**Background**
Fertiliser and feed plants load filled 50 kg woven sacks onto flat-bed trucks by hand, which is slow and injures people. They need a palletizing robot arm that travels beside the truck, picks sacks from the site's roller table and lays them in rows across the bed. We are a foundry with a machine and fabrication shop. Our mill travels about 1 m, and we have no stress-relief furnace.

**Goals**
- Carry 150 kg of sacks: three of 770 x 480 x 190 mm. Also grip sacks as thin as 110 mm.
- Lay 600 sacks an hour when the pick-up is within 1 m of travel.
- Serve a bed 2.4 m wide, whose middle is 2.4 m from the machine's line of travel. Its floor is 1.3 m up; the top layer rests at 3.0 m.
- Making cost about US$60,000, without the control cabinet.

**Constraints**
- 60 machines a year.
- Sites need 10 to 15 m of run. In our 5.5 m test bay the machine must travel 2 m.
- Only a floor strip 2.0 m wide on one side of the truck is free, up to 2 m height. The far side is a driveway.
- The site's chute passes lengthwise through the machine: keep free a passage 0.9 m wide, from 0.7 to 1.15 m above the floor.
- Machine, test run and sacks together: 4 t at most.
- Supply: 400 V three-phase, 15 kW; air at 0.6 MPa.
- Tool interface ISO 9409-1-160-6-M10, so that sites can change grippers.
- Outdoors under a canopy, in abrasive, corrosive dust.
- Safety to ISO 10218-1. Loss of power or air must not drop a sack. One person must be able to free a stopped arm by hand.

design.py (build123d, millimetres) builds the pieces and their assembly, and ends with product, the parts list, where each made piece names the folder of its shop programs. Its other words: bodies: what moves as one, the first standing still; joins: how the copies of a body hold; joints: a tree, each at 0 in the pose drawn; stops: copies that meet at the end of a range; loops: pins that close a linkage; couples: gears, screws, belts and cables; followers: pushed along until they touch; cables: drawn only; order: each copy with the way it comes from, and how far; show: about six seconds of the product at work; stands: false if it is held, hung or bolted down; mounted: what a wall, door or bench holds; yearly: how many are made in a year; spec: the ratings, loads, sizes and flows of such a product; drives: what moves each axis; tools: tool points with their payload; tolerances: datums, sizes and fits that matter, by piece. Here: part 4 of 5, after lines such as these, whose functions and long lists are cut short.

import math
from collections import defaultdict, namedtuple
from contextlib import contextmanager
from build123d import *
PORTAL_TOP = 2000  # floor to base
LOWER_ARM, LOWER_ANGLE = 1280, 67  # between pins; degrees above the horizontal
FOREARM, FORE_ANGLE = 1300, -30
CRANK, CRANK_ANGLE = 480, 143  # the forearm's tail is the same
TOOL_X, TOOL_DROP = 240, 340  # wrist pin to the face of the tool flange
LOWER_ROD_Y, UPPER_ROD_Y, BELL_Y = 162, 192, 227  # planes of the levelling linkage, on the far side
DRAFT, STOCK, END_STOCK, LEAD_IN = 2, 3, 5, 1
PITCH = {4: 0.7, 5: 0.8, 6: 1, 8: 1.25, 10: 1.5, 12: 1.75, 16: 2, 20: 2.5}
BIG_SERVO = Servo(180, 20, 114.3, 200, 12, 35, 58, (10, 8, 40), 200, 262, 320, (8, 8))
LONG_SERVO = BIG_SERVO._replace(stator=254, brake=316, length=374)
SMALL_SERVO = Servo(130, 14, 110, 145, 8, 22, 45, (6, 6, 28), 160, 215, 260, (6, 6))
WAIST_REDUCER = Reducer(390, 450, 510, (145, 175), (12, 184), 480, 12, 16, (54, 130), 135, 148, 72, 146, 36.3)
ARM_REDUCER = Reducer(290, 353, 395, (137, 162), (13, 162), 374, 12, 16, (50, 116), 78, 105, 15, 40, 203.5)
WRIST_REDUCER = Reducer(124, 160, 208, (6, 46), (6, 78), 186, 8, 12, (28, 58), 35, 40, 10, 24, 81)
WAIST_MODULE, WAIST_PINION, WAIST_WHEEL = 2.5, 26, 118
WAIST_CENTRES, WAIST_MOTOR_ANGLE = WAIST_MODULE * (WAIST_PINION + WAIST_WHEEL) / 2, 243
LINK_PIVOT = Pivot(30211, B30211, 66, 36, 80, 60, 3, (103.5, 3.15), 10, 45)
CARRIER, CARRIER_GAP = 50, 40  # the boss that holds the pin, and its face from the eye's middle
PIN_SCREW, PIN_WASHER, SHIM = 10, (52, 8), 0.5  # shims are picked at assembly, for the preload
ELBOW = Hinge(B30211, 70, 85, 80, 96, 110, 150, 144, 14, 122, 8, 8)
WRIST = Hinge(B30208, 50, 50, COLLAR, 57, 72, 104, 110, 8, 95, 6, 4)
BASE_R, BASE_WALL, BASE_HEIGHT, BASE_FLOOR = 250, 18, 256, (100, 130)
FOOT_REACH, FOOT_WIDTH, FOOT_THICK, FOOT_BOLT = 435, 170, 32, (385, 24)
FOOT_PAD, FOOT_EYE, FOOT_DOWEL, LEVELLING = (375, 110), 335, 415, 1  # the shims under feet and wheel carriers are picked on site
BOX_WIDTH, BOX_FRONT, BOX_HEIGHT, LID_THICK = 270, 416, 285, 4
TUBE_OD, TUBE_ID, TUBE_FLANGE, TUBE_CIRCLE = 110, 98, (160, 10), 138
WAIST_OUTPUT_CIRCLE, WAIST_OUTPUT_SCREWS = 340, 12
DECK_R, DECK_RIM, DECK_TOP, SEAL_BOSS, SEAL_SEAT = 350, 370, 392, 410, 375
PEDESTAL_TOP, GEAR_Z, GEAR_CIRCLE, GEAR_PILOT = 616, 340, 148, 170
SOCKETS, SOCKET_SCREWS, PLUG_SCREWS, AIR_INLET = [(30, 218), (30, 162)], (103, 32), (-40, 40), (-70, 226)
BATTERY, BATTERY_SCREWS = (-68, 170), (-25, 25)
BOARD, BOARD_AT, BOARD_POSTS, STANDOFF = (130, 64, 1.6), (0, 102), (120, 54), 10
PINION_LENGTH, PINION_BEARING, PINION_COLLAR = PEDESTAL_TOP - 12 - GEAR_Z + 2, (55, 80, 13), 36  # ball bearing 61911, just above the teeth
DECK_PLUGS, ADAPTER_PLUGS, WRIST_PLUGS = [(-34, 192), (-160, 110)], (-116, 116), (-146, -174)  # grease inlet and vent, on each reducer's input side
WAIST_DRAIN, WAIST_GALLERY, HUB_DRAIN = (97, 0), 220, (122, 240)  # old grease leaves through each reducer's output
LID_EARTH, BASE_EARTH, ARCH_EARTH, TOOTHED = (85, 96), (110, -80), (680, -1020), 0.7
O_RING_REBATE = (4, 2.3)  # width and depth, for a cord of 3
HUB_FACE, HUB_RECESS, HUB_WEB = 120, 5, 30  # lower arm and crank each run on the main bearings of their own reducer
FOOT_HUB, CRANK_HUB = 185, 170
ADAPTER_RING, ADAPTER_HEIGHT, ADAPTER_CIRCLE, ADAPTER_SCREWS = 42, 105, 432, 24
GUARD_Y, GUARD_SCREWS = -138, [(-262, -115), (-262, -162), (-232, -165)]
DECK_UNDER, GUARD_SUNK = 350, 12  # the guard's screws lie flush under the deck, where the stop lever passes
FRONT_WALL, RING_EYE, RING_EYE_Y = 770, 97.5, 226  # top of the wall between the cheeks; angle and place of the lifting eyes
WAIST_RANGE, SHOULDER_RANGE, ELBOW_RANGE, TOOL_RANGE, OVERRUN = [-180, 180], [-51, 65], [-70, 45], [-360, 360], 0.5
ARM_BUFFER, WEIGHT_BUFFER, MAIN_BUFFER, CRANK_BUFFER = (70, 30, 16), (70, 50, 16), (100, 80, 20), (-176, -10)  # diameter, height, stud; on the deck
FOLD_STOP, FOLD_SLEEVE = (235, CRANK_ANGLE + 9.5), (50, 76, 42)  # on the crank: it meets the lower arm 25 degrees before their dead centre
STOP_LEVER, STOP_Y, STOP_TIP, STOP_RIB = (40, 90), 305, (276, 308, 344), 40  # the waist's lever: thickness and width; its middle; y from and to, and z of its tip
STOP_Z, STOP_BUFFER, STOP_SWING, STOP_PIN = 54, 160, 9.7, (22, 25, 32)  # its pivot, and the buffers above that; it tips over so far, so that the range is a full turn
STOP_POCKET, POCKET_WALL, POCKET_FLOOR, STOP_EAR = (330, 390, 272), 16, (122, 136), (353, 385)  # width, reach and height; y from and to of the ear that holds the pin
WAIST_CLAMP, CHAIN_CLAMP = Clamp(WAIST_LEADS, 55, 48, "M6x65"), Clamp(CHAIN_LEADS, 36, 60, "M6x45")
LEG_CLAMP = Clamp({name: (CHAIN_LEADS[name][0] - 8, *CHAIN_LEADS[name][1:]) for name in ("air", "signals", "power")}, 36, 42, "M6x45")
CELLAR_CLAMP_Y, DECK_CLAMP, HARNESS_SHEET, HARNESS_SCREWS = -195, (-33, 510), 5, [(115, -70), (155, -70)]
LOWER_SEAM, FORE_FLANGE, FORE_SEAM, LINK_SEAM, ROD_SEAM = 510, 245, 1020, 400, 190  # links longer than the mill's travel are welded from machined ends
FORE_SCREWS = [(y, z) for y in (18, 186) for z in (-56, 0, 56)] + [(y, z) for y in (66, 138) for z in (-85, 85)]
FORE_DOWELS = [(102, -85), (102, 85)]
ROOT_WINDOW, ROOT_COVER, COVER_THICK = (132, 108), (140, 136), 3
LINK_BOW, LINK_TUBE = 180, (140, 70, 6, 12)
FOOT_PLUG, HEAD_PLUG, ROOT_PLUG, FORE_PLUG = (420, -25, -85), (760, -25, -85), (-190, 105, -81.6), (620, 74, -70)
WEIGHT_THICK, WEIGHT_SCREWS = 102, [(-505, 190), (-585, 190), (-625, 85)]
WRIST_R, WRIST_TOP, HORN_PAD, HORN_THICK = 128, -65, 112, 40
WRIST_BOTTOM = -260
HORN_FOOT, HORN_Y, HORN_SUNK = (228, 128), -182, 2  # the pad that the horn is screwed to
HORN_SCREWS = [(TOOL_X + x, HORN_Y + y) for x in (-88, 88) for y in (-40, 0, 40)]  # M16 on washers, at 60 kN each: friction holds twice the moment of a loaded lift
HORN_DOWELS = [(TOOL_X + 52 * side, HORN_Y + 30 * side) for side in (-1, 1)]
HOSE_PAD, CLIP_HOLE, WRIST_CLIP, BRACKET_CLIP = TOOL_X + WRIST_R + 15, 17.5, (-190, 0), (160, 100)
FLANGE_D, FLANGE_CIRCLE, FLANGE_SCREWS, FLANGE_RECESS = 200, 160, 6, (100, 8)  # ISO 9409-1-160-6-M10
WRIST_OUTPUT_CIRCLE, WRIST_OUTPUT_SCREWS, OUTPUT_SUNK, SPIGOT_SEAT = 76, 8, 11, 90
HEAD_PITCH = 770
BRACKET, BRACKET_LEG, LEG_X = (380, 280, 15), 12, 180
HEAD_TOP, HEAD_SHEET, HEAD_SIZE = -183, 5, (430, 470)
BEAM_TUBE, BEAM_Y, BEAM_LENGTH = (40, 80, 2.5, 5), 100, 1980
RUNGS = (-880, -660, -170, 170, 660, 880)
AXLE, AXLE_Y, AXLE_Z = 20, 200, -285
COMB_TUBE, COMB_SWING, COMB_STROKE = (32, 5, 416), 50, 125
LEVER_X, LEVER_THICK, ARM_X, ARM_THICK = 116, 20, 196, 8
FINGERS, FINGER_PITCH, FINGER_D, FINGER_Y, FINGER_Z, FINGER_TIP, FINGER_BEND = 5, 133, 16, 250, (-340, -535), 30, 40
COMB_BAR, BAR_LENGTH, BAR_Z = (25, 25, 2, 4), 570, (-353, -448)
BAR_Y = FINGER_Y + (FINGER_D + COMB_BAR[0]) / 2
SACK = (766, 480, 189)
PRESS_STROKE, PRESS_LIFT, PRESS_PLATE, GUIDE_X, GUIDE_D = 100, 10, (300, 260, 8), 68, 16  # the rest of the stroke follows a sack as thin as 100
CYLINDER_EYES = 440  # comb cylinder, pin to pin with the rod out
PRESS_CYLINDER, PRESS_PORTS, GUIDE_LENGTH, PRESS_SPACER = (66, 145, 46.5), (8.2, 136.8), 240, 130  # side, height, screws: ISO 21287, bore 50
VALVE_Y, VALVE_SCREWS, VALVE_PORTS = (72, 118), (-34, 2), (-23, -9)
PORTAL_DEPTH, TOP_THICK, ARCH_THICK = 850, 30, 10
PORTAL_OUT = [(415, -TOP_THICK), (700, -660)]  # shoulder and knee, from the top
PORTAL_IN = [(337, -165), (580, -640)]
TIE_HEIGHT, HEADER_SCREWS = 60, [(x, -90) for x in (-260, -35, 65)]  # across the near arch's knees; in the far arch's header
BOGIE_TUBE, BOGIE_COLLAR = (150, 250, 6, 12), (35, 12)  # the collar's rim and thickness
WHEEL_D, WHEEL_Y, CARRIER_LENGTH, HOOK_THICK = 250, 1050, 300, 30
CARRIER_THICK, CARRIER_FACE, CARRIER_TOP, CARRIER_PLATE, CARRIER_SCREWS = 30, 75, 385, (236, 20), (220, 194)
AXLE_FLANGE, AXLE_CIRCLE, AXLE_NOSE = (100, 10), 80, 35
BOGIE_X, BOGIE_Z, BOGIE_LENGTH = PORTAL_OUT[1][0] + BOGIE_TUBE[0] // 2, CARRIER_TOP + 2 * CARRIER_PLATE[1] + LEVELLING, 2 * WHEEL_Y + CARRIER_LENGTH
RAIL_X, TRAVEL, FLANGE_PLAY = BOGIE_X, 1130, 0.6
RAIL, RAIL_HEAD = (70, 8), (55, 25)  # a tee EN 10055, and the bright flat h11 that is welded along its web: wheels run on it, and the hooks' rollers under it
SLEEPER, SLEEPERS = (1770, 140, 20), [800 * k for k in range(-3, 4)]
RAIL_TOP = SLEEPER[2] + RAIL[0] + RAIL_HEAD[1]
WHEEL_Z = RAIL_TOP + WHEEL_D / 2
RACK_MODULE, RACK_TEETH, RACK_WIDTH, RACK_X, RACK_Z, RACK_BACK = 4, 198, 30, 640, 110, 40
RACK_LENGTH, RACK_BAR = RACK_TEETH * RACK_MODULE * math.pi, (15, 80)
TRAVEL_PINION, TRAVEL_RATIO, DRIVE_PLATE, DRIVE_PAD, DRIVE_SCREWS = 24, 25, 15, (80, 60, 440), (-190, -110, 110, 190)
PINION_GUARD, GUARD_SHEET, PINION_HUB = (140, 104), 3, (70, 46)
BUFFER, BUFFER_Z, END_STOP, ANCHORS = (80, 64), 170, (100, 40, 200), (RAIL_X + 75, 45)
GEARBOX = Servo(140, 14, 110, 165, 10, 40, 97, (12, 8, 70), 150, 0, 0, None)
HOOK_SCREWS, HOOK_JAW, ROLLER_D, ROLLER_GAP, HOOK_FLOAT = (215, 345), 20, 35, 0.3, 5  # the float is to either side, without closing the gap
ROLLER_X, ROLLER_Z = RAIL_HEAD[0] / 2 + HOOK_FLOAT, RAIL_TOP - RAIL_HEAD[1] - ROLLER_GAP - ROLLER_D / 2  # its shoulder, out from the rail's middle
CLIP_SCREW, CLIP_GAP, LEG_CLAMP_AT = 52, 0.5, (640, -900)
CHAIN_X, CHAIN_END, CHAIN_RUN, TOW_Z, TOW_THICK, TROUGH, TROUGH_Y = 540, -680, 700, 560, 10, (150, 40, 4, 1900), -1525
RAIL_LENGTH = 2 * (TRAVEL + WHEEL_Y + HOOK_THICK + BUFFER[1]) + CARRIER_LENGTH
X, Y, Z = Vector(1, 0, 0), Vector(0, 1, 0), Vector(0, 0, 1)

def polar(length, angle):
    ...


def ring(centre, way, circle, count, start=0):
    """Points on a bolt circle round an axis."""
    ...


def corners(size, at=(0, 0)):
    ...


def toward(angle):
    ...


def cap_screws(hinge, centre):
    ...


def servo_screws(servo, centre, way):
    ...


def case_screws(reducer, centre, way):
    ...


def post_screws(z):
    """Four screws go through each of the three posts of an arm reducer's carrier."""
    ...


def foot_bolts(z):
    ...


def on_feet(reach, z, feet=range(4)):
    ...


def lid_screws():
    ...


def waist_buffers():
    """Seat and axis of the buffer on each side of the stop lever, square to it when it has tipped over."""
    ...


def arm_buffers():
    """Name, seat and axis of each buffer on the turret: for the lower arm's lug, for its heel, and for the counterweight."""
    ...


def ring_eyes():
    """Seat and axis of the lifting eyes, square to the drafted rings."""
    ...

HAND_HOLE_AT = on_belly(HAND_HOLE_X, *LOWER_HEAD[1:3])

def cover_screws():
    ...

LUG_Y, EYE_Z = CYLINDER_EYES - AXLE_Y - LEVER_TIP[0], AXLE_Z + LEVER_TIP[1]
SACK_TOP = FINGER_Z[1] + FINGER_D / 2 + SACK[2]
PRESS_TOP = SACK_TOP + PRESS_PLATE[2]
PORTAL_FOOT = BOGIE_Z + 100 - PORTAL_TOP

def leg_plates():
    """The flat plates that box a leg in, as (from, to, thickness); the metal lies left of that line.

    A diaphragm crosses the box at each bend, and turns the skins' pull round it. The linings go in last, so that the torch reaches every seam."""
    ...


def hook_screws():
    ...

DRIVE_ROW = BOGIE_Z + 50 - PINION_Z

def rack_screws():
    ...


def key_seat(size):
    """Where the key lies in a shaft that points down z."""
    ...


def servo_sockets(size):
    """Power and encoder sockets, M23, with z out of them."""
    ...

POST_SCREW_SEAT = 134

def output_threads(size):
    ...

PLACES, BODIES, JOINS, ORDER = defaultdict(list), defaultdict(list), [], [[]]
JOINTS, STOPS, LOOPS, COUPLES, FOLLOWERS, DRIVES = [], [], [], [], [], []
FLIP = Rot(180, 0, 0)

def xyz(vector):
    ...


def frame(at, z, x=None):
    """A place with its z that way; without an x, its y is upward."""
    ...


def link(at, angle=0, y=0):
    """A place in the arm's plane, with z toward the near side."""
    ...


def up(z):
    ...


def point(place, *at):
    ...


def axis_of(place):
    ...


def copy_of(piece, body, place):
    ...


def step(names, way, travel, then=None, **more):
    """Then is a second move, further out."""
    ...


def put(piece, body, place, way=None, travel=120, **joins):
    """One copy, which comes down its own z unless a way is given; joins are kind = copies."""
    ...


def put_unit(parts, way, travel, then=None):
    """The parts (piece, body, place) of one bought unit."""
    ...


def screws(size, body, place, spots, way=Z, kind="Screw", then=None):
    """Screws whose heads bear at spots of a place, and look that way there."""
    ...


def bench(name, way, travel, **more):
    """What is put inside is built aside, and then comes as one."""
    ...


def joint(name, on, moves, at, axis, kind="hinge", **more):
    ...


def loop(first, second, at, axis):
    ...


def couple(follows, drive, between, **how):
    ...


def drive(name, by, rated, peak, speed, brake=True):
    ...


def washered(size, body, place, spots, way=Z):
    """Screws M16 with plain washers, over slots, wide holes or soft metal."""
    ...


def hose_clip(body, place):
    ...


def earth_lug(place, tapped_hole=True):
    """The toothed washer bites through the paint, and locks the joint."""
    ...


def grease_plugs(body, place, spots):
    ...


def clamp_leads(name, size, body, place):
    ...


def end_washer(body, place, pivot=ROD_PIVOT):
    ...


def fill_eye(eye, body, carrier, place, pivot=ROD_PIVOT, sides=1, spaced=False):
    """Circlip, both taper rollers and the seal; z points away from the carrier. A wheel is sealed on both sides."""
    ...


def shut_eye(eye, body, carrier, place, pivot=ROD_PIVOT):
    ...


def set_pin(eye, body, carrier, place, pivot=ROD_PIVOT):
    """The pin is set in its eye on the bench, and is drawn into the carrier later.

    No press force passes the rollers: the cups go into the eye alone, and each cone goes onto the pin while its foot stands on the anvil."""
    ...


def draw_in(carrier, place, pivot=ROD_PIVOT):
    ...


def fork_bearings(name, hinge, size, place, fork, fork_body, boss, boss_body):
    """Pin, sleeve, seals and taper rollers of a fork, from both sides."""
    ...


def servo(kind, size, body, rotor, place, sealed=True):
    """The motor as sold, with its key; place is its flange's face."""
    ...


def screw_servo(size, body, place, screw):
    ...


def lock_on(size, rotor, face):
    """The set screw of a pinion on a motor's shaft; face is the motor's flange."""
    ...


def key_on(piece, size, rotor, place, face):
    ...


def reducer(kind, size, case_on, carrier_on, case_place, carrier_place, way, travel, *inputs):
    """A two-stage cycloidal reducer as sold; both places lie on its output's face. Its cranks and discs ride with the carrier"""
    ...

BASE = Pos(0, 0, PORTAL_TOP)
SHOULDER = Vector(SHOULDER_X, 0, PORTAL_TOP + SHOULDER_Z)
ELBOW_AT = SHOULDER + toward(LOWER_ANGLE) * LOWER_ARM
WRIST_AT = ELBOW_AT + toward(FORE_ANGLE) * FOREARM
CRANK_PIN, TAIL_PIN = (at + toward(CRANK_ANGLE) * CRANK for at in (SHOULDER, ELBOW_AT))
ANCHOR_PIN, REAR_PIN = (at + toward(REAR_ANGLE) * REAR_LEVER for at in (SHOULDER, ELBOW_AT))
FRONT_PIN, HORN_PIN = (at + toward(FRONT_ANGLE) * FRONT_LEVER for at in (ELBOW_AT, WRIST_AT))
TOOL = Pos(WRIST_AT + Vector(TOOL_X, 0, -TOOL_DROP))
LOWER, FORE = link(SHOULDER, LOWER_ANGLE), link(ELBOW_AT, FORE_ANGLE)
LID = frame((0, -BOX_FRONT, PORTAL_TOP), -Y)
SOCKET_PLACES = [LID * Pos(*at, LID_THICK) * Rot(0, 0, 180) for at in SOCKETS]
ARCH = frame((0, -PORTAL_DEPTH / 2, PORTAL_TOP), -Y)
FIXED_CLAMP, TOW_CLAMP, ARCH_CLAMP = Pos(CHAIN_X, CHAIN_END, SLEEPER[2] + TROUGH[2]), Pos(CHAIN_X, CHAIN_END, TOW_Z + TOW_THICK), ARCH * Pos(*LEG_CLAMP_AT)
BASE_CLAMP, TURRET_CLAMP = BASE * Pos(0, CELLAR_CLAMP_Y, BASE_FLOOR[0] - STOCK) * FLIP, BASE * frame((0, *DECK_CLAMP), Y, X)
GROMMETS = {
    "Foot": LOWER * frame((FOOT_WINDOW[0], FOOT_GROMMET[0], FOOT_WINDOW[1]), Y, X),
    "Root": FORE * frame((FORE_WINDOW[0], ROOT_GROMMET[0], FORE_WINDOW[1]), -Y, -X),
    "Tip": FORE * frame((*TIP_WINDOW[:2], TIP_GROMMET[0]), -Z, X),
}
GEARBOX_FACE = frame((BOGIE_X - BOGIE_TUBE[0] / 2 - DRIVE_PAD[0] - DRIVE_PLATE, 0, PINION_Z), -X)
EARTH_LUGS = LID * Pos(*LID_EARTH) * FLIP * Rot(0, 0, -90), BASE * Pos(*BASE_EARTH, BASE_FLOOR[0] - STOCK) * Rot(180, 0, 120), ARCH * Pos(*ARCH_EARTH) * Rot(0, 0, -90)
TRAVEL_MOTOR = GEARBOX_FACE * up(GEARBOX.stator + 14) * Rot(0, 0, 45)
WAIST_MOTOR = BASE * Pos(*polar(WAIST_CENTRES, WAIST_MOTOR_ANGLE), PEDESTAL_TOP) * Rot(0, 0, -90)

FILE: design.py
ARM_MOTOR_FACE = ARM_REDUCER.seat[0] + ADAPTER_HEIGHT
SHOULDER_OUTPUT = link(SHOULDER, 180, HUB_RECESS - HUB_FACE)
ELBOW_OUTPUT = link(SHOULDER, 0, HUB_FACE - HUB_RECESS) * FLIP
TOOL_OUTPUT = TOOL * up(TOOL_DROP + WRIST_BOTTOM - WRIST_REDUCER.seat[1])
TOOL_MOTOR_FACE = WRIST_TOP - WRIST_BOTTOM + WRIST_REDUCER.seat[1]
TOOL_MOTOR = TOOL_OUTPUT * up(TOOL_MOTOR_FACE) * Rot(0, 0, 90)
HEADS = [TOOL * Pos(k * HEAD_PITCH, 0, 0) for k in (-1, 0, 1)]
HOSE_CLIPS = link(WRIST_AT) * frame((HOSE_PAD, *WRIST_CLIP), X, -Z), TOOL * Pos(*BRACKET_CLIP) * Rot(0, 0, 180)
CYLINDER_X = LEVER_X + LEVER_THICK / 2 + 10


def lay_track():
    top = SLEEPER[2]
    sleepers = [put("Sleeper", "track", frame((0, y, top / 2), X), Z) for y in SLEEPERS]
    for x in (-RAIL_X, RAIL_X):
        with bench(f"rail {1 + (x > 0)}", Z, 120):
            tee = put("Rail", "track", frame((x, 0, top), -Y), Z)
            put("Rail head", "track", frame((x, 0, RAIL_TOP - RAIL_HEAD[1] / 2), -Y), Z, weld=[tee])  # two unbroken fillets of 4, laid together
        for y in SLEEPERS:
            for side in (-1, 1):
                clip = frame((x + side * (CLIP_SCREW - 8), y, top + 10 + CLIP_GAP), -Y * side, Z)
                put("Rail clip", "track", clip, X * side, 60)
                screws("M12x35", "track", clip, [(10, -8, 0)], X)
    put("Rack bar", "track", frame((RACK_X + (RACK_WIDTH + RACK_BAR[0]) / 2, 0, top + RACK_BAR[1] / 2), -Y), Z, weld=sleepers[2:-2])
    rack = frame((RACK_X, 0, RACK_Z - (RACK_BACK - RACK_MODULE) / 2), -Y)
    put("Rack", "track", rack, Z)
    screws("M10x45", "track", rack, [(-RACK_WIDTH / 2, -6, z) for z in rack_screws()], -X, "Flush screw", Z * 200)
    put("Chain trough", "track", frame((CHAIN_X, TROUGH_Y, top), -Y), Z, weld=sleepers[:3])
    clamp_leads("Chain", CHAIN_CLAMP, "track", FIXED_CLAMP)
    return sleepers


def end_track(sleepers):
    for end, sleeper in ((-1, sleepers[0]), (1, sleepers[-1])):
        for x in (-RAIL_X, RAIL_X):
            put("End stop", "track", frame((x, end * (RAIL_LENGTH + END_STOP[1]) / 2, SLEEPER[2] + END_STOP[2] / 2), Z, -X * end), Z, 220, weld=[sleeper])
            put("Buffer", "track", frame((x, end * RAIL_LENGTH / 2, BUFFER_Z), -Y * end), travel=50)


def wheel_block(n, i, j):
    """A wheel in its fork, built on the bench, and screwed under a bogie."""
    body, place, top = f"wheel {n}", frame((i * RAIL_X, j * WHEEL_Y, WHEEL_Z), X * i), frame((i * RAIL_X, j * WHEEL_Y, CARRIER_TOP), Z, Y)
    with bench(f"wheel block {n}", -Z, 100):
        bridge = put("Carrier top", "portal", top)
        for side in (-1, 1):
            x = i * RAIL_X + side * (CARRIER_FACE - CARRIER_THICK / 2) - j * CARRIER_THICK / 2
            put("Wheel carrier", "portal", frame((x, j * WHEEL_Y, WHEEL_Z), X * j), -Z, weld=[bridge])
        with bench(body, -Z, 300):
            runner = put("Guide wheel" if i > 0 else "Plain wheel", body, place)
            cones = fill_eye(runner, body, "portal", place, sides=2, spaced=True)
        put("Wheel sleeve", "portal", place * FLIP, travel=70)
        put("Wheel axle", "portal", place, travel=170, press=cones)
        screws("M8x25", "portal", place, ring((0, 0, CARRIER_FACE + AXLE_FLANGE[1]), Z, AXLE_CIRCLE, 4, 45))
        end_washer("portal", place * FLIP * up(CARRIER_FACE))
        put("Carrier shim", "portal", top * up(CARRIER_PLATE[1]), travel=20)
    washered("M16x45", "portal", top, corners(CARRIER_SCREWS), -Z)
    joint(body, "portal", body, place.position, -X)
    couple(body, "travel", [runner, f"Rail head-{1 + (i > 0)}"], friction=True)


def weld_in(piece, side, *others):
    """One of the plates of the leg on that side."""
    start, end = (Vector(side * at.X, 0, PORTAL_TOP + at.Y) for at in leg_plates()[piece][:2])
    along = (end - start).normalized()
    return put(piece, "portal", frame(start, along.cross(Y) * side, along), -Y if "diaphragm" in piece else -X * side, 130, weld=others)


def build_portal():
    foot, wheels = PORTAL_TOP + PORTAL_FOOT, [(i, j) for j in (-1, 1) for i in (-1, 1)]
    with bench("portal", Z, 400):
        back = put("Portal arch", "portal", frame((0, PORTAL_DEPTH / 2, PORTAL_TOP), -Y))
        sides = {i: put("Portal side", "portal", frame((i * PORTAL_OUT[1][0], 0, foot), -X * i, Z), -Y, weld=[back]) for i in (-1, 1)}
        ceiling = put("Portal ceiling", "portal", BASE * up(PORTAL_IN[0][1]), -Y, weld=[back])
        knees = {i: weld_in("Knee diaphragm", i, back, sides[i]) for i in (-1, 1)}
        shoulders = [weld_in("Corner diaphragm", i, back, sides[i], ceiling) for i in (-1, 1)]
        front = put("Tied arch", "portal", ARCH * up(-ARCH_THICK), weld=[*sides.values(), ceiling, *knees.values(), *shoulders])
        for i in (-1, 1):
            weld_in("Portal lining", i, back, front, knees[i], ceiling)
            weld_in("Leg lining", i, back, front, knees[i])
        put("Portal top", "portal", BASE * up(-TOP_THICK), weld=[front, back, *sides.values()])
        middle, thick = BOGIE_Z + BOGIE_TUBE[1] / 2, BOGIE_COLLAR[1]
        tubes = {i: put("Bogie tube", "portal", frame((i * BOGIE_X, 0, middle), -Y), X * i, weld=[front, back, sides[i]]) for i in (-1, 1)}
        collars = {}
        for i, j in wheels:
            place = frame((i * BOGIE_X, (j * (PORTAL_DEPTH + thick) + i * thick) / 2, middle), -Y * i)
            collars[i, j] = put("Bogie collar", "portal", place, Y * j, 820, weld=[tubes[i], back if j > 0 else front])
            put("Bogie pad", "portal", frame((i * BOGIE_X, j * WHEEL_Y, BOGIE_Z - CARRIER_PLATE[1]), Z, Y), -Z, weld=[tubes[i]])
        put("Drive pad", "portal", frame(point(GEARBOX_FACE, 0, DRIVE_ROW, -DRIVE_PLATE - DRIVE_PAD[0] / 2), -Y), -Z, weld=[tubes[1]])
        put("Tow bracket", "portal", up(TOW_Z), -Y, weld=[collars[1, -1]])
        for n, (i, j) in enumerate(wheels, 1):
            put("Bogie plug", "portal", frame((i * BOGIE_X, j * BOGIE_LENGTH / 2, middle), Y * j), travel=30, press=[tubes[i]])
            wheel_block(n, i, j)
        with bench("drive plate", -X, 100):
            holder = put("Drive plate", "portal", GEARBOX_FACE * up(-DRIVE_PLATE))
            put("Pinion guard", "portal", GEARBOX_FACE * up(-DRIVE_PLATE - PINION_GUARD[1]), X, weld=[holder])
        washered("M16x35", "portal", GEARBOX_FACE, [(x, DRIVE_ROW, 0) for x in DRIVE_SCREWS])
        output = GEARBOX_FACE * Rot(0, 0, 180 / TRAVEL_PINION)
        with bench("gearbox", -X, 130):
            _, shaft, sun = put_unit([("Gearbox case", "portal", GEARBOX_FACE), ("Gearbox output", "travel pinion", output), ("Gearbox sun", "travel rotor", GEARBOX_FACE * Rot(0, 0, 45))], -X, 100)
            put("Key 12x70", "travel pinion", output * key_seat(GEARBOX).location, travel=20, press=[shaft])
            pinion = put("Travel pinion", "travel pinion", output * up(-GEARBOX.reach - 1), X, 100)
            end_washer("travel pinion", output * up(-GEARBOX.reach - 1) * FLIP)
        screws("M10x25", "portal", GEARBOX_FACE, servo_screws(GEARBOX, (0, 0, GEARBOX.plate), Z))
        with bench("travel motor", -X, 100):
            motor = servo("Small", SMALL_SERVO, "portal", "travel rotor", TRAVEL_MOTOR, sealed=False)
        screw_servo(SMALL_SERVO, "portal", TRAVEL_MOTOR, "M8x25")
        screws("M10x16", "portal", BASE, [(x, PORTAL_DEPTH / 2, z) for x, z in HEADER_SCREWS], Y, "Button screw")  # spare fixings for the site's sensors
        clamp_leads("Chain", CHAIN_CLAMP, "portal", TOW_CLAMP)
        clamp_leads("Leg", LEG_CLAMP, "portal", ARCH_CLAMP)
        earth_lug(EARTH_LUGS[2])
    for n, (i, j) in enumerate(wheels, 1):
        face = j * (WHEEL_Y + CARRIER_LENGTH / 2 + HOOK_THICK)
        place = frame((i * RAIL_X, face + (i - j) * HOOK_THICK / 2, 0), -Y * i)
        roller = place * frame((ROLLER_X, ROLLER_Z, HOOK_THICK / 2), X, Z)
        with bench(f"hook {n}", X * i, 200):
            hook = put("Rail hook", "portal", place)
            put_unit([("Roller stud", "portal", roller), ("Roller ring", f"roller {n}", roller)], -axis_of(roller), 40)
            put("Nut M16", "portal", roller * up(HOOK_JAW), travel=30)
        washered("M16x55", "portal", Location(), [(i * RAIL_X + x, face, z) for x, z in hook_screws()], Y * j)
        joint(f"roller {n}", "portal", f"roller {n}", roller.position, axis_of(roller))
        STOPS.append({"joint": "travel", "at": j * TRAVEL, "between": [hook, f"Buffer-{n}"]})
    joint("travel", "track", "portal", (0, 0, WHEEL_Z), Y, "slide", range=[-TRAVEL, TRAVEL])
    joint("travel pinion", "portal", "travel pinion", GEARBOX_FACE.position, -X)
    joint("travel rotor", "portal", "travel rotor", GEARBOX_FACE.position, -X)
    couple("travel pinion", "travel", [pinion, "Rack-1"], ratio=360 / (math.pi * RACK_MODULE * TRAVEL_PINION))
    couple("travel rotor", "travel pinion", [sun, shaft], ratio=TRAVEL_RATIO, unit=True)
    drive("travel", motor, 4700, 9000, 500)


def build_waist():
    tooth = 360 / WAIST_PINION
    output, stop = BASE * up(BASE_FLOOR[1]), BASE * frame((0, STOP_EAR[1], STOP_Z), Y)
    geared = Rot(0, 0, WAIST_MOTOR_ANGLE + ((WAIST_MOTOR_ANGLE - 90) % tooth - tooth / 2) * WAIST_PINION / WAIST_WHEEL)  # a tooth stands in the pinion's gap
    for k in range(4):
        put("Foot shim", "portal", BASE * Rot(0, 0, 45 + 90 * k), travel=20)
    with bench("waist", Z, 200):
        turret = put("Turret", "turret", BASE)
        put("Rear guard", "turret", link(Z * (PORTAL_TOP + DECK_TOP), 90, GUARD_Y), Z)
        screws("M12x50", "turret", BASE, [(x, y, DECK_UNDER + GUARD_SUNK) for x, y in GUARD_SCREWS], -Z)
        grease_plugs("turret", BASE * up(DECK_TOP - 3), DECK_PLUGS)
        put("Seal 110", "turret", BASE * up(SEAL_SEAT + 12) * FLIP, press=[turret])
        for piece, at, way in arm_buffers():
            put(piece, "turret", BASE * frame(at, way, Y), travel=30)
        for at, way in ring_eyes():
            put("Eye bolt", "turret", BASE * frame(at, way, toward(RING_EYE + 90).cross(way)), travel=40)
        put("Harness bracket", "turret", BASE * frame((0, HARNESS_SCREWS[0][1], DECK_TOP - 3), Z, Y), travel=40)
        screws("M8x20", "turret", BASE, [(*at, DECK_TOP - 3 + HARNESS_SHEET) for at in HARNESS_SCREWS])
        clamp_leads("Waist", WAIST_CLAMP, "turret", TURRET_CLAMP)
        with bench("waist gearing", -Z, 150):
            sleeve, crank = reducer("Waist", WAIST_REDUCER, "turret", "portal", output, output, Z, 100, ("input", "centre gear", output * geared))
            wheel = put("Centre gear", "centre gear", BASE * up(GEAR_Z) * geared)
            screws("M8x25", "centre gear", BASE * geared, ring((0, 0, GEAR_Z + 19), Z, GEAR_CIRCLE, 8))
        screws("M12x50", "turret", output, case_screws(WAIST_REDUCER, (0, 0, WAIST_REDUCER.seat[0]), Z), -Z)
        with bench("base", -Z, 250):
            base = put("Base", "portal", BASE)
            put(f"O-ring {WAIST_GALLERY}x3", "portal", output * up(-O_RING_REBATE[1] / 2), travel=200)
            put("O-ring 110x3", "portal", BASE * up(BASE_FLOOR[0] + O_RING_REBATE[1] / 2), -Z)
            earth_lug(EARTH_LUGS[1])
            put("Grease plug", "portal", BASE * Pos(*WAIST_DRAIN, BASE_FLOOR[0] - STOCK) * FLIP, travel=30)
            clamp_leads("Waist", WAIST_CLAMP, "portal", BASE_CLAMP)
            for at in on_feet(FOOT_EYE, FOOT_THICK):
                put("Eye bolt", "portal", BASE * frame(at, Z, Vector(at.X, at.Y)), travel=40)
            buffers = [step([copy_of("Main buffer", "portal", BASE * frame(at, way, Y))], way, MAIN_BUFFER[2] + 2, Z * 200)[0] for at, way in waist_buffers()]
            tipped = toward(90 - STOP_SWING)
            lever = put("Stop lever", "stop lever", BASE * frame((0, STOP_Y, STOP_Z), Y.cross(tipped), Y) * up(-STOP_LEVER[0] / 2), tipped, 300)
            put("Lever pin", "portal", stop, travel=170, press=[base])
        screws("M16x55", "portal", BASE, ring((0, 0, BASE_FLOOR[0]), Z, WAIST_OUTPUT_CIRCLE, WAIST_OUTPUT_SCREWS, 15), -Z)
        put("Cable tube", "portal", BASE * up(BASE_FLOOR[0]), -Z, 450)
        screws("M8x20", "portal", BASE, ring((0, 0, BASE_FLOOR[0] - TUBE_FLANGE[1]), Z, TUBE_CIRCLE, 4, 45), -Z)
    for at in foot_bolts(FOOT_THICK - 2):
        screws("M20x55", "portal", BASE, [at], then=Vector(at.X, at.Y) * 2)
    for at in on_feet(FOOT_DOWEL, -19, (0, 2)):
        put("Dowel 16", "portal", BASE * Pos(at), travel=70, press=[base])
    with bench("waist motor", Z, 320):
        motor = servo("Large", BIG_SERVO, "turret", "waist rotor", WAIST_MOTOR)
        foot = WAIST_MOTOR * up(-12 - PINION_LENGTH)
        with bench("waist pinion", -Z, 70):
            pinion = put("Waist pinion", "waist rotor", foot)
            _, inner = put_unit([(f"Bearing 61911 {part} ring", body, foot * up(PINION_COLLAR)) for part, body in (("outer", "turret"), ("inner", "waist rotor"))], Z, 240)
            JOINS.append([inner, pinion, "press"])
        lock_on(BIG_SERVO, "waist rotor", WAIST_MOTOR)
    screw_servo(BIG_SERVO, "turret", WAIST_MOTOR, "M12x40")
    joint("waist", "portal", "turret", BASE.position, Z, range=WAIST_RANGE)
    joint("stop lever", "portal", "stop lever", stop.position, Y, range=[-2 * STOP_SWING, 0], holds_by="load")
    STOPS.extend({"joint": "stop lever", "at": at, "between": [lever, buffer]} for at, buffer in zip(JOINTS[-1]["range"], buffers))
    FOLLOWERS.append({"joint": "stop lever", "between": [lever, turret], "pushed": True})
    joint("centre gear", "turret", "centre gear", BASE.position, Z)
    joint("waist rotor", "turret", "waist rotor", WAIST_MOTOR.position, Z)
    couple("centre gear", "waist", [sleeve, crank], ratio=-WAIST_REDUCER.ratio, unit=True)
    couple("waist rotor", "centre gear", [pinion, wheel], ratio=-WAIST_WHEEL / WAIST_PINION)
    drive("waist", motor, 4900, 12000, 100)


def fit_lid():
    posts = corners(BOARD_POSTS, BOARD_AT)
    with bench("lid", -Y, 80):
        put("Box lid", "portal", LID)
        for place in SOCKET_PLACES:
            put("Harness socket", "portal", place, travel=50)
            screws("M4x8", "portal", place, [(*at, 4) for at in corners(SOCKET_SCREWS)])
        put("Air inlet", "portal", LID * Pos(*AIR_INLET, LID_THICK), travel=40)
        put("Nut M20", "portal", LID * Pos(*AIR_INLET) * FLIP, travel=40)
        put("Battery box", "portal", LID * Pos(*BATTERY, LID_THICK), travel=30)
        screws("M4x8", "portal", LID * Pos(*BATTERY, LID_THICK), [(0, y, 3) for y in BATTERY_SCREWS])
        screws("M6x12", "portal", LID, [(*LID_EARTH, LID_THICK)], kind="Button screw")
        earth_lug(EARTH_LUGS[0], tapped_hole=False)
        for at in posts:
            put("Standoff", "portal", LID * Pos(*at) * FLIP, travel=20)
            screws("M3x8", "portal", LID, [(*at, LID_THICK)])
        put("Brake board", "portal", LID * Pos(*BOARD_AT, -STANDOFF) * Rot(0, 180, 0), travel=30)
        screws("M3x6", "portal", LID, [(*at, -STANDOFF - BOARD[2]) for at in posts], -Z)
    screws("M6x12", "portal", LID, [(*at, LID_THICK) for at in lid_screws()], kind="Button screw")
    for place in SOCKET_PLACES:
        put("Harness plug", "portal", place, travel=40)
        screws("M5x60", "portal", place, [(x, 0, 78) for x in PLUG_SCREWS])


def levelling_rod(body, place, centres, carriers):
    """A tube welded between two eyes, with a pin in each; carriers are (body, place of its pin)."""
    tube = put(f"{body.capitalize()} tube", body, place * Pos(centres / 2, 0, 0) * Rot(0, 90, 0))
    along = Plane(place).x_dir
    eyes = [put("Rod eye", body, at, way, weld=[tube]) for at, way in ((place, -along), (place * Pos(centres, 0, 0) * Rot(0, 180, 0), along))]
    for eye, carrier in zip(eyes, carriers):
        set_pin(eye, body, *carrier)


def core_plug(body, casting, place, at):
    put("Core plug", body, place * Pos(*at) * FLIP, travel=30, press=[casting])


def grommet(name, body, casting):
    put(f"{name} grommet", body, GROMMETS[name], travel=40, press=[casting])


def grease_outlet(body, hub, r):
    """The O-ring under the reducer's outlet, and the plug in the hub's rim."""
    put("O-ring 12x2", body, hub * Pos(*polar(*HUB_DRAIN), -0.5), travel=20)
    put("Grease plug", body, hub * frame((*polar(r - 2, HUB_DRAIN[1]), -HUB_WEB / 2), Vector(*polar(1, HUB_DRAIN[1]))), travel=30)


def arm_drive(name, body, output, hub, kind, size, rated):
    """Reducer, adapter and motor on one cheek; hub is the place that the output's screws are set out from."""
    rotor, out, cheek, face = f"{name} rotor", axis_of(output), output * up(ARM_REDUCER.seat[0]), output * up(ARM_MOTOR_FACE)
    crank, = reducer("Arm", ARM_REDUCER, "turret", body, output, hub, out, 180)
    screws("M16x160", body, hub, post_screws(POST_SCREW_SEAT))
    screws("M12x35", "turret", output, case_screws(ARM_REDUCER, (0, 0, ARM_REDUCER.seat[1] - 13), Z))
    put("O-ring 395x3", "turret", cheek * up(O_RING_REBATE[1] / 2))
    put("Motor adapter", "turret", cheek)
    screws("M10x50", "turret", cheek, ring((0, 0, ADAPTER_RING - 11), Z, ADAPTER_CIRCLE, ADAPTER_SCREWS))
    with bench(f"{name} motor", out, 100):
        motor = servo(kind, size, "turret", rotor, face)
        sun = key_on("Arm reducer input", size, rotor, output, face)
    screw_servo(size, "turret", face, "M12x40")
    grease_plugs("turret", face, [(0, y) for y in ADAPTER_PLUGS])
    joint(rotor, "turret", rotor, face.position, -Y)
    couple(rotor, name, [sun, crank], ratio=ARM_REDUCER.ratio, unit=True)
    drive(name, motor, rated, 2.5 * rated, 85)

def build_shoulder():
    anchor, hub, stop = link(ANCHOR_PIN, 0, LOWER_ROD_Y), LOWER * up(HUB_FACE - HUB_RECESS), link(SHOULDER) * Pos(*polar(*FOLD_STOP), -CARRIER_GAP)
    with bench("lower rod", -Y, 70):
        levelling_rod("lower rod", link(ANCHOR_PIN, LOWER_ANGLE, LOWER_ROD_Y), LOWER_ARM, [("turret", anchor), ("bell crank", link(REAR_PIN, 0, LOWER_ROD_Y))])
    draw_in("turret", anchor)
    with bench("lower arm", toward(LOWER_ANGLE), 500):
        foot = put("Lower arm foot", "lower arm", LOWER)
        head = put("Lower arm head", "lower arm", LOWER, toward(LOWER_ANGLE), weld=[foot])
        core_plug("lower arm", foot, LOWER, FOOT_PLUG)
        core_plug("lower arm", head, LOWER, HEAD_PLUG)
        put("Oval plug", "lower arm", LOWER * HAND_HOLE_AT.location, travel=30, press=[head])
        grommet("Foot", "lower arm", foot)
        grease_outlet("lower arm", hub, FOOT_HUB)
    arm_drive("shoulder", "lower arm", SHOULDER_OUTPUT, hub, "Long", LONG_SERVO, 7000)
    with bench("crank", toward(CRANK_ANGLE), 600):
        crank = put("Crank", "crank", link(SHOULDER))
        pin = put("Stop pin", "crank", stop, travel=70, press=[crank])
        put("Stop sleeve", "crank", stop * up(30), travel=60, press=[pin])
        grease_outlet("crank", ELBOW_OUTPUT, CRANK_HUB)
    arm_drive("elbow", "crank", ELBOW_OUTPUT, ELBOW_OUTPUT, "Large", BIG_SERVO, 6000)
    # The controller keeps lower arm and crank 26 to 150 degrees apart
    # Safety-rated limits in the cabinet keep the gripper, which is 2.3 m long, out of a zone round turret and portal: drawn in far, the tool must stand across the arm.
    joint("shoulder", "turret", "lower arm", SHOULDER, -Y, range=SHOULDER_RANGE, after={"elbow": 15})
    joint("elbow", "turret", "crank", SHOULDER, -Y, range=ELBOW_RANGE, after={"shoulder": -20})
    return head


def build_forearm(fork):
    along, elbow = toward(FORE_ANGLE), link(ELBOW_AT, LOWER_ANGLE)
    with bench("forearm root", toward(LOWER_ANGLE), 300):
        root = put("Forearm root", "forearm", FORE)
        core_plug("forearm", root, FORE, ROOT_PLUG)
        grommet("Root", "forearm", root)
        put("Root cover", "forearm", FORE * up(ELBOW.hub))
        screws("M5x10", "forearm", FORE, [(*at, ELBOW.hub + COVER_THICK) for at in cover_screws()], kind="Button screw")
        for pin, (y, z) in zip(("Dowel 10", "Diamond pin 10"), FORE_DOWELS):
            put(pin, "forearm", FORE * frame((FORE_FLANGE - 15, y, z), X), travel=40, press=[root])
    fork_bearings("Elbow", ELBOW, 30211, elbow, fork, "lower arm", root, "forearm")
    put("Elbow cap", "lower arm", elbow, travel=50)
    screws("M8x30", "lower arm", elbow, cap_screws(ELBOW, (0, 0, ELBOW.ear + ELBOW.flange)), kind="Flush screw")
    put("Bell crank journal", "lower arm", elbow * FLIP, travel=50)
    screws("M8x40", "lower arm", elbow * FLIP, cap_screws(ELBOW, (0, 0, BELL_Y - CARRIER_GAP - 12)))
    with bench("forearm", along, 60):
        arm = put("Forearm", "forearm", FORE)
        tip = put("Forearm tip", "forearm", FORE, along, weld=[arm])
        core_plug("forearm", arm, FORE, FORE_PLUG)
        grommet("Tip", "forearm", tip)
    for y, z in FORE_SCREWS:
        screws("M12x40", "forearm", FORE, [(FORE_FLANGE + 22, y, z)], X, then=Y * math.copysign(400, -z or 1))
    rear, pins = link(CRANK_PIN, LOWER_ANGLE), [("crank", link(CRANK_PIN)), ("forearm", link(TAIL_PIN))]
    with bench("rear link", -Y, 150):
        tube = put("Link tube", "rear link", rear * frame((LOWER_ARM / 2, LINK_BOW, 0), X))
        ends = [put("Link end", "rear link", at, toward(LOWER_ANGLE) * side, weld=[tube]) for at, side in ((rear, -1), (rear * Pos(LOWER_ARM, 0, 0) * Rot(0, 180, 0), 1))]
        for end, pin in zip(ends, pins):
            set_pin(end, "rear link", *pin, LINK_PIVOT)
    for pin in pins:
        draw_in(*pin, LINK_PIVOT)
    put("Counterweight", "crank", link(SHOULDER, 0, CARRIER_GAP), -X, 400)
    screws("M16x60", "crank", link(SHOULDER), [(x, y, -78) for x, y in WEIGHT_SCREWS], -Z)
    joint("forearm pin", "lower arm", "forearm", ELBOW_AT, -Y)
    joint("crank pin", "crank", "rear link", CRANK_PIN, -Y)
    loop("rear link", "forearm", TAIL_PIN, -Y)
    return tip


def build_wrist(tip):
    wrist = link(WRIST_AT)
    with bench("wrist", toward(FORE_ANGLE), 250):
        housing = put("Wrist housing", "wrist", wrist)
        crank, = reducer("Wrist", WRIST_REDUCER, "wrist", "gripper", TOOL_OUTPUT, TOOL_OUTPUT, -Z, 120)
        screws("M8x45", "wrist", TOOL_OUTPUT, case_screws(WRIST_REDUCER, (0, 0, WRIST_REDUCER.seat[0] + 13), Z), -Z)
        put("Grease plug", "gripper", TOOL_OUTPUT * FLIP, travel=30)
        flange = put("Tool flange", "gripper", TOOL, -Z)
        screws("M10x30", "gripper", TOOL, ring((0, 0, FLANGE_RECESS[1] + OUTPUT_SUNK), Z, WRIST_OUTPUT_CIRCLE, WRIST_OUTPUT_SCREWS), -Z)
        put("Dowel 10", "gripper", TOOL * Pos(FLANGE_CIRCLE / 2, 0, 16) * FLIP, travel=40, press=[flange])
        with bench("tool motor", Z, 200):
            motor = servo("Small", SMALL_SERVO, "wrist", "tool rotor", TOOL_MOTOR)
            sun = key_on("Wrist reducer input", SMALL_SERVO, "tool rotor", TOOL_MOTOR * up(-TOOL_MOTOR_FACE), TOOL_MOTOR)
        screw_servo(SMALL_SERVO, "wrist", TOOL_MOTOR, "M8x30")
        grease_plugs("wrist", wrist * up(WRIST_R - 0.5), [(TOOL_X, y) for y in WRIST_PLUGS])
        hose_clip("wrist", HOSE_CLIPS[0])
    fork_bearings("Wrist", WRIST, 30208, wrist, housing, "wrist", tip, "forearm")
    for side in (wrist, wrist * FLIP):
        put("Wrist cap", "wrist", side, travel=50)
        screws("M6x20", "wrist", side, cap_screws(WRIST, (0, 0, WRIST.ear + WRIST.flange)), kind="Flush screw")
    joint("wrist pin", "forearm", "wrist", WRIST_AT, -Y)
    joint("tool", "wrist", "gripper", TOOL.position, Z, range=TOOL_RANGE)
    joint("tool rotor", "wrist", "tool rotor", TOOL_MOTOR.position, Z)
    couple("tool rotor", "tool", [sun, crank], ratio=WRIST_REDUCER.ratio, unit=True)
    drive("tool", motor, 620, 1550, 220)
    return housing


def build_levelling(housing):
    """Two parallelograms in a row keep the wrist upright. The horn is dowelled last, with the tool flange set level."""
    front, horn, hub = link(FRONT_PIN, 0, UPPER_ROD_Y), link(HORN_PIN, 0, UPPER_ROD_Y) * FLIP, link(ELBOW_AT, 0, BELL_Y) * FLIP
    wrist = link(WRIST_AT)
    with bench("bell crank", Y, 120):
        bell = put("Bell crank", "bell crank", link(ELBOW_AT, 0, BELL_Y))
        fill_eye(bell, "bell crank", "lower arm", hub, spaced=True)
    shut_eye(bell, "bell crank", "lower arm", hub)
    draw_in("bell crank", link(REAR_PIN, 0, LOWER_ROD_Y))
    with bench("upper rod", -Y, 70, turn={"at": xyz(FRONT_PIN), "axis": xyz(-Y), "angle": -FORE_ANGLE}):
        levelling_rod("upper rod", link(FRONT_PIN, FORE_ANGLE, UPPER_ROD_Y), FOREARM, [("bell crank", front), ("wrist", horn)])
        put("Wrist horn", "wrist", wrist, -Y)
        draw_in("wrist", horn)
    draw_in("bell crank", front)
    washered("M16x70", "wrist", wrist, [(x, y, 2 + HORN_SUNK - HORN_PAD - HORN_THICK) for x, y in HORN_SCREWS], -Z)
    for at in HORN_DOWELS:
        put("Dowel 16", "wrist", wrist * Pos(*at, 19 - HORN_PAD) * FLIP, travel=80, press=[housing])
    joint("bell crank", "lower arm", "bell crank", hub.position, -Y)
    joint("anchor pin", "turret", "lower rod", ANCHOR_PIN + Y * LOWER_ROD_Y, -Y)
    joint("front pin", "bell crank", "upper rod", front.position, -Y)
    loop("lower rod", "bell crank", REAR_PIN + Y * LOWER_ROD_Y, -Y)
    loop("upper rod", "wrist", horn.position, -Y)


def hang_comb(n, side):
    """Side is a head, turned so that this comb hangs on its +y."""
    body, barrel, piston, half = f"comb {n}", f"cylinder {n}", f"piston {n}", COMB_TUBE[2] / 2
    axle = side * frame((0, AXLE_Y, AXLE_Z), X)
    along, out = axis_of(axle), Plane(axle).x_dir
    with bench(body, out, 150):
        tube = put("Comb tube", body, axle)
        put("Comb lever", body, axle * up(-LEVER_X - LEVER_THICK / 2), -along, weld=[tube])
        arms = [put("Comb arm", body, axle * up(k * ARM_X - ARM_THICK / 2), along * k, 40, weld=[tube]) for k in (-1, 1)]
        bar_places = [side * frame((0, BAR_Y, z), X) for z in BAR_Z]
        bars = [put("Comb bar", body, place, travel=BAR_LENGTH, weld=arms) for place in bar_places]
        for k in range(FINGERS):
            put("Finger", body, side * Pos((k - FINGERS // 2) * FINGER_PITCH, FINGER_Y, FINGER_Z[0]), -out, 40, weld=bars)
        for bar, place in zip(bars, bar_places):
            for end in (place, place * FLIP):
                put("Bar plug", body, end * up(BAR_LENGTH / 2), travel=30, press=[bar])
        for end in (axle, axle * FLIP):
            put("Axle bush", body, end * up(half), travel=40, press=[tube])
        put("Comb axle", "gripper", axle, travel=460)
    for end in (axle, axle * FLIP):
        screws("M10x30", "gripper", end, [(0, 0, HEAD_SIZE[0] / 2)], then=out * 200)
    eye = side * frame((-CYLINDER_X, -LUG_Y, EYE_Z), Y)
    parts = put_unit([("Comb cylinder", barrel, eye), ("Comb piston", piston, eye)], Z, 60, -out * 700)
    for on, y in (("gripper", -LUG_Y), (body, CYLINDER_EYES - LUG_Y)):
        put("Shoulder screw", on, side * frame((10 - CYLINDER_X, y, EYE_Z), -X), travel=50)
    joint(body, "gripper", body, axle.position, along)
    joint(barrel, "gripper", barrel, eye.position, along)
    joint(f"open {n}", barrel, piston, eye.position, -out, "slide", range=[0, COMB_STROKE])
    loop(piston, body, point(eye, 0, 0, CYLINDER_EYES), along)
    STOPS.extend({"joint": f"open {n}", "at": at, "between": parts} for at in (0, COMB_STROKE))
    drive(f"open {n}", parts, 1000, 1170, 200, False)


def deck_of(head):
    """Turned, so that the valves stand on the near side."""
    return head * up(HEAD_TOP) * Rot(0, 0, 180)


def mount_press_cylinder(n):
    """It slides in under the bracket, before the flange's screws stand in its way."""
    top = deck_of(HEADS[n - 1])
    parts = put_unit([("Press cylinder", "gripper", top), ("Press piston", f"press {n}", top)], Z, 20, -Y * 400)
    screws("M8x20", "gripper", top, [(*at, -HEAD_SHEET) for at in corners(PRESS_CYLINDER[2:] * 2)], -Z)
    return parts


def fit_press(n, head, deck, parts):
    body, top = f"press {n}", deck_of(head)
    for x in (-GUIDE_X, GUIDE_X):
        put("Guide bush", "gripper", top * Pos(x, 0, 0), travel=30, press=[deck])
    with bench(body, -Z, 200):
        put("Press plate", body, head * up(SACK_TOP))
        put("Press spacer", body, head * up(PRESS_TOP))
        for x in (-GUIDE_X, GUIDE_X):
            put("Guide rod", body, head * Pos(x, 0, PRESS_TOP))
            screws("M8x20", body, head, [(x, 0, SACK_TOP)], -Z, "Flush screw")
    screws("M10x150", body, head, [(0, 0, SACK_TOP)], -Z, "Flush screw")
    for piece, y in (("Valve", VALVE_Y[0]), ("Valve", VALVE_Y[1]), ("Distributor", -VALVE_Y[0])):
        put(piece, "gripper", top * Pos(0, y, 0), -Y * math.copysign(1, y), 300)
        screws("M4x25", "gripper", top, [(x, y, 20) for x in VALVE_SCREWS], then=Y * math.copysign(300, -y))
    joint(f"lift {n}", "gripper", body, top.position, Z, "slide", range=[PRESS_LIFT - PRESS_STROKE, PRESS_LIFT])
    STOPS.extend({"joint": f"lift {n}", "at": at, "between": parts} for at in JOINTS[-1]["range"])
    drive(f"lift {n}", parts, 1000, 1170, 200, False)


def build_gripper():
    under = HEAD_TOP - HEAD_SHEET
    with bench("gripper frame", -Z, 80):
        first = put("Beam tube", "gripper", TOOL * frame((0, BEAM_Y, under - BEAM_TUBE[1] / 2), X))
        rungs = [put("Beam rung", "gripper", TOOL * frame((x, 0, under - BEAM_TUBE[1] / 2), -Y), weld=[first]) for x in RUNGS]
        second = put("Beam tube", "gripper", TOOL * frame((0, -BEAM_Y, under - BEAM_TUBE[1] / 2), X), -Y, weld=rungs)
        decks = [put("Head frame", "gripper", deck_of(head) * FLIP, Z, 160, weld=[first, second]) for head in HEADS]
        for head, deck in zip(HEADS, decks):
            for turn in (0, 180):
                put("Cylinder lug", "gripper", head * Rot(0, 0, turn) * frame((-LEVER_X - LEVER_THICK / 2, -LUG_Y, EYE_Z), X), Z, weld=[deck])
        legs = [put("Bracket leg", "gripper", TOOL * frame((x - BRACKET_LEG / 2, 0, HEAD_TOP), X), Z, weld=[decks[1]]) for x in (-LEG_X, LEG_X)]
        bracket = put("Bracket top", "gripper", TOOL * up(-BRACKET[2]), weld=legs)
        put("Tool spigot", "gripper", TOOL, travel=30, press=[bracket])
        for tube, y in ((first, BEAM_Y), (second, -BEAM_Y)):
            for end in (-1, 1):
                put("Beam plug", "gripper", TOOL * frame((end * BEAM_LENGTH / 2, y, under - BEAM_TUBE[1] / 2), X * end), travel=30, press=[tube])
        hose_clip("gripper", HOSE_CLIPS[1])
        cylinders = {n: mount_press_cylinder(n) for n in (2, 1, 3)}
    for side in (1, -1):
        screws("M10x30", "gripper", TOOL, [at for at in ring((0, 0, -BRACKET[2]), Z, FLANGE_CIRCLE, FLANGE_SCREWS, 30) if at.Y * side > 0], -Z, then=Y * side * 300)
    for n, parts in cylinders.items():
        fit_press(n, HEADS[n - 1], decks[n - 1], parts)
        for k, turn in enumerate((0, 180)):
            hang_comb(2 * n - 1 + k, HEADS[n - 1] * Rot(0, 0, turn))
    for n, head in enumerate(HEADS, 1):
        put("Sack", f"sack {n}", head * up(SACK_TOP - SACK[2] / 2), X, 2400)
        joint(f"drop {n}", "gripper", f"sack {n}", head.position, -Z, "slide", range=[0, 300], loose=True, after={f"open {2 * n - 1}": COMB_STROKE, f"open {2 * n}": COMB_STROKE})


track = lay_track()
build_portal()
end_track(track)
build_waist()
fit_lid()
build_levelling(build_wrist(build_forearm(build_shoulder())))
build_gripper()


# ======================================================================== Parts list
YELLOW, WHITE, BLACK = "#f0b91c paint", "#e4e3dc paint", "black paint"
STANDARDS = {"Screw": "ISO4762", "Flush screw": "ISO10642", "Button screw": "ISO7380", "Set screw": "ISO4026"}


def made(material, finish, names):
    return {name: {"folder": name.lower().replace(" ", "_"), "material": material, "finish": finish} for name in names.split(", ")}


def sold(name, grams, finish="steel", material="steel", **more):
    return {"bought": name, "grams": grams, "finish": finish, "material": material, **more}


def rubber(name, grams):
    return sold(name, grams, "black rubber", "rubber NBR")


def threads(spots, way, d, depth, male=False, pitch=None):
    return [{"male": male, "d": d, "pitch": pitch or PITCH[d], "from": xyz(at), "to": xyz(Vector(at) + way * depth)} for at in spots]


def servo_parts(kind, size, name, grams):
    looks = {"frame": (BLACK, "aluminium"), "stator": ("copper", "steel"), "rotor": ("steel", "steel"), "brake": (BLACK, "steel"), "encoder": ("aluminium", "aluminium")}
    parts = {f"{kind} motor {part}": sold(name, g, *look) for (part, look), g in zip(looks.items(), grams)}
    for part, face in zip(("frame", "brake"), servo_sockets(size)):
        parts[f"{kind} motor {part}"]["threads"] = threads([face.origin + Y * 18], -Y, 23, 14, True, 1)
    return parts


def reducer_parts(kind, size, name, grams):
    parts = {f"{kind} reducer {part}": sold(name, g, "blackened steel") for part, g in zip(("case", "carrier", "disc", "crank", "input"), grams)}
    parts |= {f"{kind} reducer {part}": rubber(name, g) for part, g in zip(("seal", "O-ring"), grams[5:])}
    if size is not ARM_REDUCER:
        parts[f"{kind} reducer carrier"]["threads"] = [threads([at], Z, d, depth)[0] for at, d, depth in output_threads(size)]
    return parts


GEARBOX_NAME, COMB_CYLINDER_NAME, PRESS_CYLINDER_NAME = "planetary gearbox 25:1, size 140", "round air cylinder 50 x 125 with eyes, throttles and reed switch", "compact air cylinder ISO 21287, 50 x 100, with throttles"
ROLLER_NAME = "sealed cam follower KR35, 35 x 18, stud M16 x 1.5"
PIECES = {
    **made("ductile iron", BLACK, "Base"),
    **made("ductile iron", YELLOW, "Turret, Rear guard, Motor adapter, Crank, Forearm root"),
    **made("aluminium A356", YELLOW, "Bell crank, Wrist housing, Wrist horn"),
    **made("cast steel", YELLOW, "Counterweight"),
    **made("cast steel", YELLOW, "Lower arm foot, Lower arm head, Forearm, Forearm tip, Link end, Rod eye"),
    **made("structural steel S355", YELLOW, "Link tube, Lower rod tube, Upper rod tube"),
    **made("steel C45", YELLOW, "Elbow cap, Wrist cap"),
    **made("steel C45", "blackened steel", "Tool flange, Tool spigot, Cone spacer, Pin washer, Link washer, Link pin cap, Elbow sleeve, Wrist sleeve, Wheel sleeve, Cable tube, Stop pin"),
    **made("steel C45", "steel", "Rack"),
    **made("structural steel S355", "steel", "Rail head"),
    **made("hardened shaft steel", "steel", "Comb axle, Guide rod"),
    **made("alloy steel 42CrMo4", "steel", "Pivot pin, Link pin, Elbow pin, Wrist pin, Bell crank journal, Wheel axle, Guide wheel, Plain wheel"),
    **made("alloy steel 42CrMo4", "blackened steel", "Lever pin"),
    **made("case-hardening steel 16MnCr5", "steel", "Centre gear, Waist pinion, Travel pinion"),
    **made("structural steel S355", BLACK, "Stop lever"),
    **made("mild steel S235", BLACK, "Box lid, Harness bracket"),
    **made("mild steel S235", "grey paint", "Root cover, Sleeper, Rack bar, Chain trough, End stop, Rail hook"),
    **made("mild steel S235", "zinc steel", "Rail clip"),
    **made("mild steel S235", WHITE, "Portal arch, Tied arch, Portal side, Portal lining, Leg lining, Corner diaphragm, Knee diaphragm, Portal ceiling, Portal top"),
    **made("mild steel S235", WHITE, "Bogie tube, Bogie collar, Bogie pad, Tow bracket, Drive pad"),
    **made("mild steel S235", WHITE, "Carrier top, Wheel carrier, Drive plate, Pinion guard"),
    **made("mild steel S235", WHITE, "Bracket top, Bracket leg, Beam tube, Beam rung, Head frame, Cylinder lug"),
    **made("stainless steel 304", "stainless steel", "Comb tube, Comb arm, Comb lever, Comb bar, Finger, Press spacer, Foot shim, Carrier shim"),
    **made("aluminium 6061-T6", "aluminium", "Press plate"),
    **made("FR4", "green plastic", "Brake board"),
    **servo_parts("Long", LONG_SERVO, "AC servo motor 400 V 7.5 kW 48 N m, with thermistor, 24 V brake and absolute encoder", (7200, 15000, 10000, 2800, 400)),
    **servo_parts("Large", BIG_SERVO, "AC servo motor 400 V 5.5 kW 35 N m, with thermistor, 24 V brake and absolute encoder", (6000, 11000, 7800, 2800, 400)),
    **servo_parts("Small", SMALL_SERVO, "AC servo motor 400 V 2 kW 9.5 N m, with thermistor, 24 V brake and absolute encoder", (2400, 4300, 2700, 1400, 200)),
    **reducer_parts("Waist", WAIST_REDUCER, "hollow cycloidal reducer 36.3:1, 4900 N m", (42000, 63000, 17000, 2400, 4400, 130, 12)),
    **reducer_parts("Arm", ARM_REDUCER, "cycloidal reducer 203.5:1, 7000 N m", (25000, 44000, 10500, 2400, 600, 95, 9)),
    **reducer_parts("Wrist", WRIST_REDUCER, "cycloidal reducer 81:1, 620 N m", (6800, 3400, 900, 170, 600, 9, 4)),
    "Gearbox case": sold(GEARBOX_NAME, 9500, BLACK, threads=threads(ring((0, 0, GEARBOX.stator + 14), Z, SMALL_SERVO.circle, 4), -Z, 8, 14)),
    "Gearbox output": sold(GEARBOX_NAME, 4600, threads=threads([(0, 0, -GEARBOX.reach)], Z, PIN_SCREW, 22)),
    "Gearbox sun": sold(GEARBOX_NAME, 600),
    "Key 10x40": sold("parallel key DIN 6885 A 10 x 8 x 40", 24),
    "Key 6x28": sold("parallel key DIN 6885 A 6 x 6 x 28", 8),
    "Key 12x70": sold("parallel key DIN 6885 A 12 x 8 x 70", 51),
    **{name: {"bought": f"ORING {name.split()[1]}"} for name in PLACES if name.startswith("O-ring")},
    **{name: sold(f"shim ring DIN 988 {size} x {SHIM}", g) for name, size, g in (("Shim 28", "28 x 40", 2.5), ("Shim 45", "45 x 55", 3), ("Wrist shim", "63 x 80", 7.5), ("Elbow shim", "80 x 100", 11))},
    "Motor plug": sold("keyed circular plug M23", 110, "nickel", "brass", threads=threads([(0, 0, 7)], Z, 23, 11, pitch=1)),
    **{f"Bearing 30208 {part}": sold("taper roller bearing 30208, 40 x 80 x 19.75", g) for part, g in (("cup", 139), ("cone", 281))},
    **{f"Bearing 30211 {part}": sold("taper roller bearing 30211, 55 x 100 x 22.75", g) for part, g in (("cup", 231), ("cone", 469))},
    **{f"Bearing 61911 {part} ring": sold("sealed ball bearing 61911, 55 x 80 x 13", 95) for part in ("outer", "inner")},
    "Roller stud": sold(ROLLER_NAME, 95, threads=threads([(0, 0, 32.5)], -Z, 16, 17, True, 1.5)),
    "Roller ring": sold(ROLLER_NAME, 75),
    "Seal 60": rubber("shaft seal 60 x 80 x 8", 26),
    "Seal 80": rubber("shaft seal 80 x 100 x 10", 42),
    "Seal 110": rubber("shaft seal 110 x 130 x 12", 65),
    **{f"End cover {d}": sold(f"rubber-covered sealing cap {d} x 10, painted with the arm", g, YELLOW, "rubber NBR") for d, g in ((80, 45), (100, 70))},
    "Circlip 80": sold("bore circlip DIN 472 80 x 2.5, groove 83.5 x 2.65", 24.4, "blackened spring steel", "spring steel"),
    "Circlip 100": sold("bore circlip DIN 472 100 x 3, groove 103.5 x 3.15", 42, "blackened spring steel", "spring steel"),
    "Dowel 10": {"bought": "ISO2338 10x30"},
    "Diamond pin 10": sold("hardened diamond locating pin 10 x 30, shank m6, head e7", 15),
    "Dowel 16": {"bought": "ISO2338 16x40"},
    "Washer M16": {"bought": "ISO7089 M16"},
    "Nut M6": {"bought": "ISO4032 M6"},
    "Nut M16": {"bought": "ISO4035 M16x1.5"},
    "Nut M20": {"bought": "ISO4035 M20x1.5"},
    "Toothed washer": sold("toothed lock washer DIN 6798 A 6.4", 0.4, "zinc steel", "spring steel"),
    "Earth lug": sold("crimp ring terminal M6, 4 to 6 mm2", 2, "tin", "copper"),
    "Hose clip": sold("rubber-lined clamp for a bundle of 20 mm, with one screw M6", 15, "zinc steel"),
    **{f"{name} clamp": sold(f"split cable clamp with rubber inserts for {len(size.leads)} leads", g, "black plastic", "PA6") for name, size, g in (("Waist", WAIST_CLAMP, 110), ("Chain", CHAIN_CLAMP, 80), ("Leg", LEG_CLAMP, 55))},
    **{f"{name} grommet": rubber("split cable grommet with strain relief for 4 leads", g) for name, g in (("Foot", 160), ("Root", 200), ("Tip", 140))},
    "Core plug": rubber("core plug 50", 14),
    "Oval plug": rubber("oval blanking plug 100 x 44", 27),
    "Eye bolt": sold("lifting eye bolt DIN 580 M16", 280, "zinc steel", threads=threads([(0, 0, 0)], -Z, 16, 27, True)),
    "Arm buffer": sold("polyurethane stop buffer 70 x 30, 90 Shore A, with M12 stud", 260, "black rubber", "TPU", threads=threads([(0, 0, 0)], -Z, 12, ARM_BUFFER[2], True)),
    "Weight buffer": sold("polyurethane stop buffer 70 x 50, 90 Shore A, with M12 stud", 340, "black rubber", "TPU", threads=threads([(0, 0, 0)], -Z, 12, WEIGHT_BUFFER[2], True)),
    "Main buffer": sold("polyurethane stop buffer 100 x 80, 90 Shore A, 1.6 kJ at 150 kN, with M12 stud", 950, "black rubber", "TPU", threads=threads([(0, 0, 0)], -Z, 12, MAIN_BUFFER[2], True)),
    "Stop sleeve": sold("polyurethane buffer sleeve 76 x 42 for a pin of 50, 90 Shore A", 130, "black rubber", "TPU"),
    "Bogie plug": sold("ribbed tube plug 150 x 250", 190, "white plastic", "LDPE"),
    "Bar plug": sold("ribbed tube plug 25 x 25", 5, "grey plastic", "LDPE"),
    "Beam plug": sold("ribbed tube plug 40 x 80", 20, "white plastic", "LDPE"),
    "Grease plug": sold("taper screw plug DIN 906 M10 x 1", 3.5, threads=threads([(0, 0, 0)], -Z, 10, 8, True, 1)),
    "Shoulder screw": sold("shoulder screw ISO 7379, 12 x 20, M10", 42, "blackened steel", threads=threads([(0, 0, 0)], -Z, 10, 16, True)),
    "Buffer": rubber("rubber crane buffer 80 x 64, 400 J, with M12 stud", 600) | {"threads": threads([(0, 0, 0)], -Z, 12, 35, True)},
    "Rail": sold("tee EN 10055 T70, 70 x 70 x 8, 8.32 kg/m, cut to length", round(8.32 * RAIL_LENGTH), material="mild steel S235"),
    "Battery box": sold("encoder battery box with two lithium cells ER14505 side by side, 3.6 V 5 Ah", 75, "black plastic", "ABS"),
    "Harness socket": sold("heavy-duty panel socket, size 16B, keyed, screw-locking", 260, "dark grey paint", "aluminium", threads=threads([(x, 0, 26) for x in PLUG_SCREWS], -Z, 5, 12)),
    "Harness plug": sold("heavy-duty plug, size 16B, with side entry", 340, "dark grey paint", "aluminium"),
    "Air inlet": sold("bulkhead push-in fitting for 12 mm hose", 70, "nickel", "brass", threads=threads([(0, 0, 0)], -Z, 20, 22, True, 1.5)),
    "Standoff": sold("hexagon standoff M3 x 10", 2, "brass", "brass", threads=threads([(0, 0, 0)], Z, 3, STANDOFF, pitch=0.5)),
    "Comb cylinder": sold(COMB_CYLINDER_NAME, 1050, "aluminium", "aluminium"),
    "Comb piston": sold(COMB_CYLINDER_NAME, 780, "chrome"),
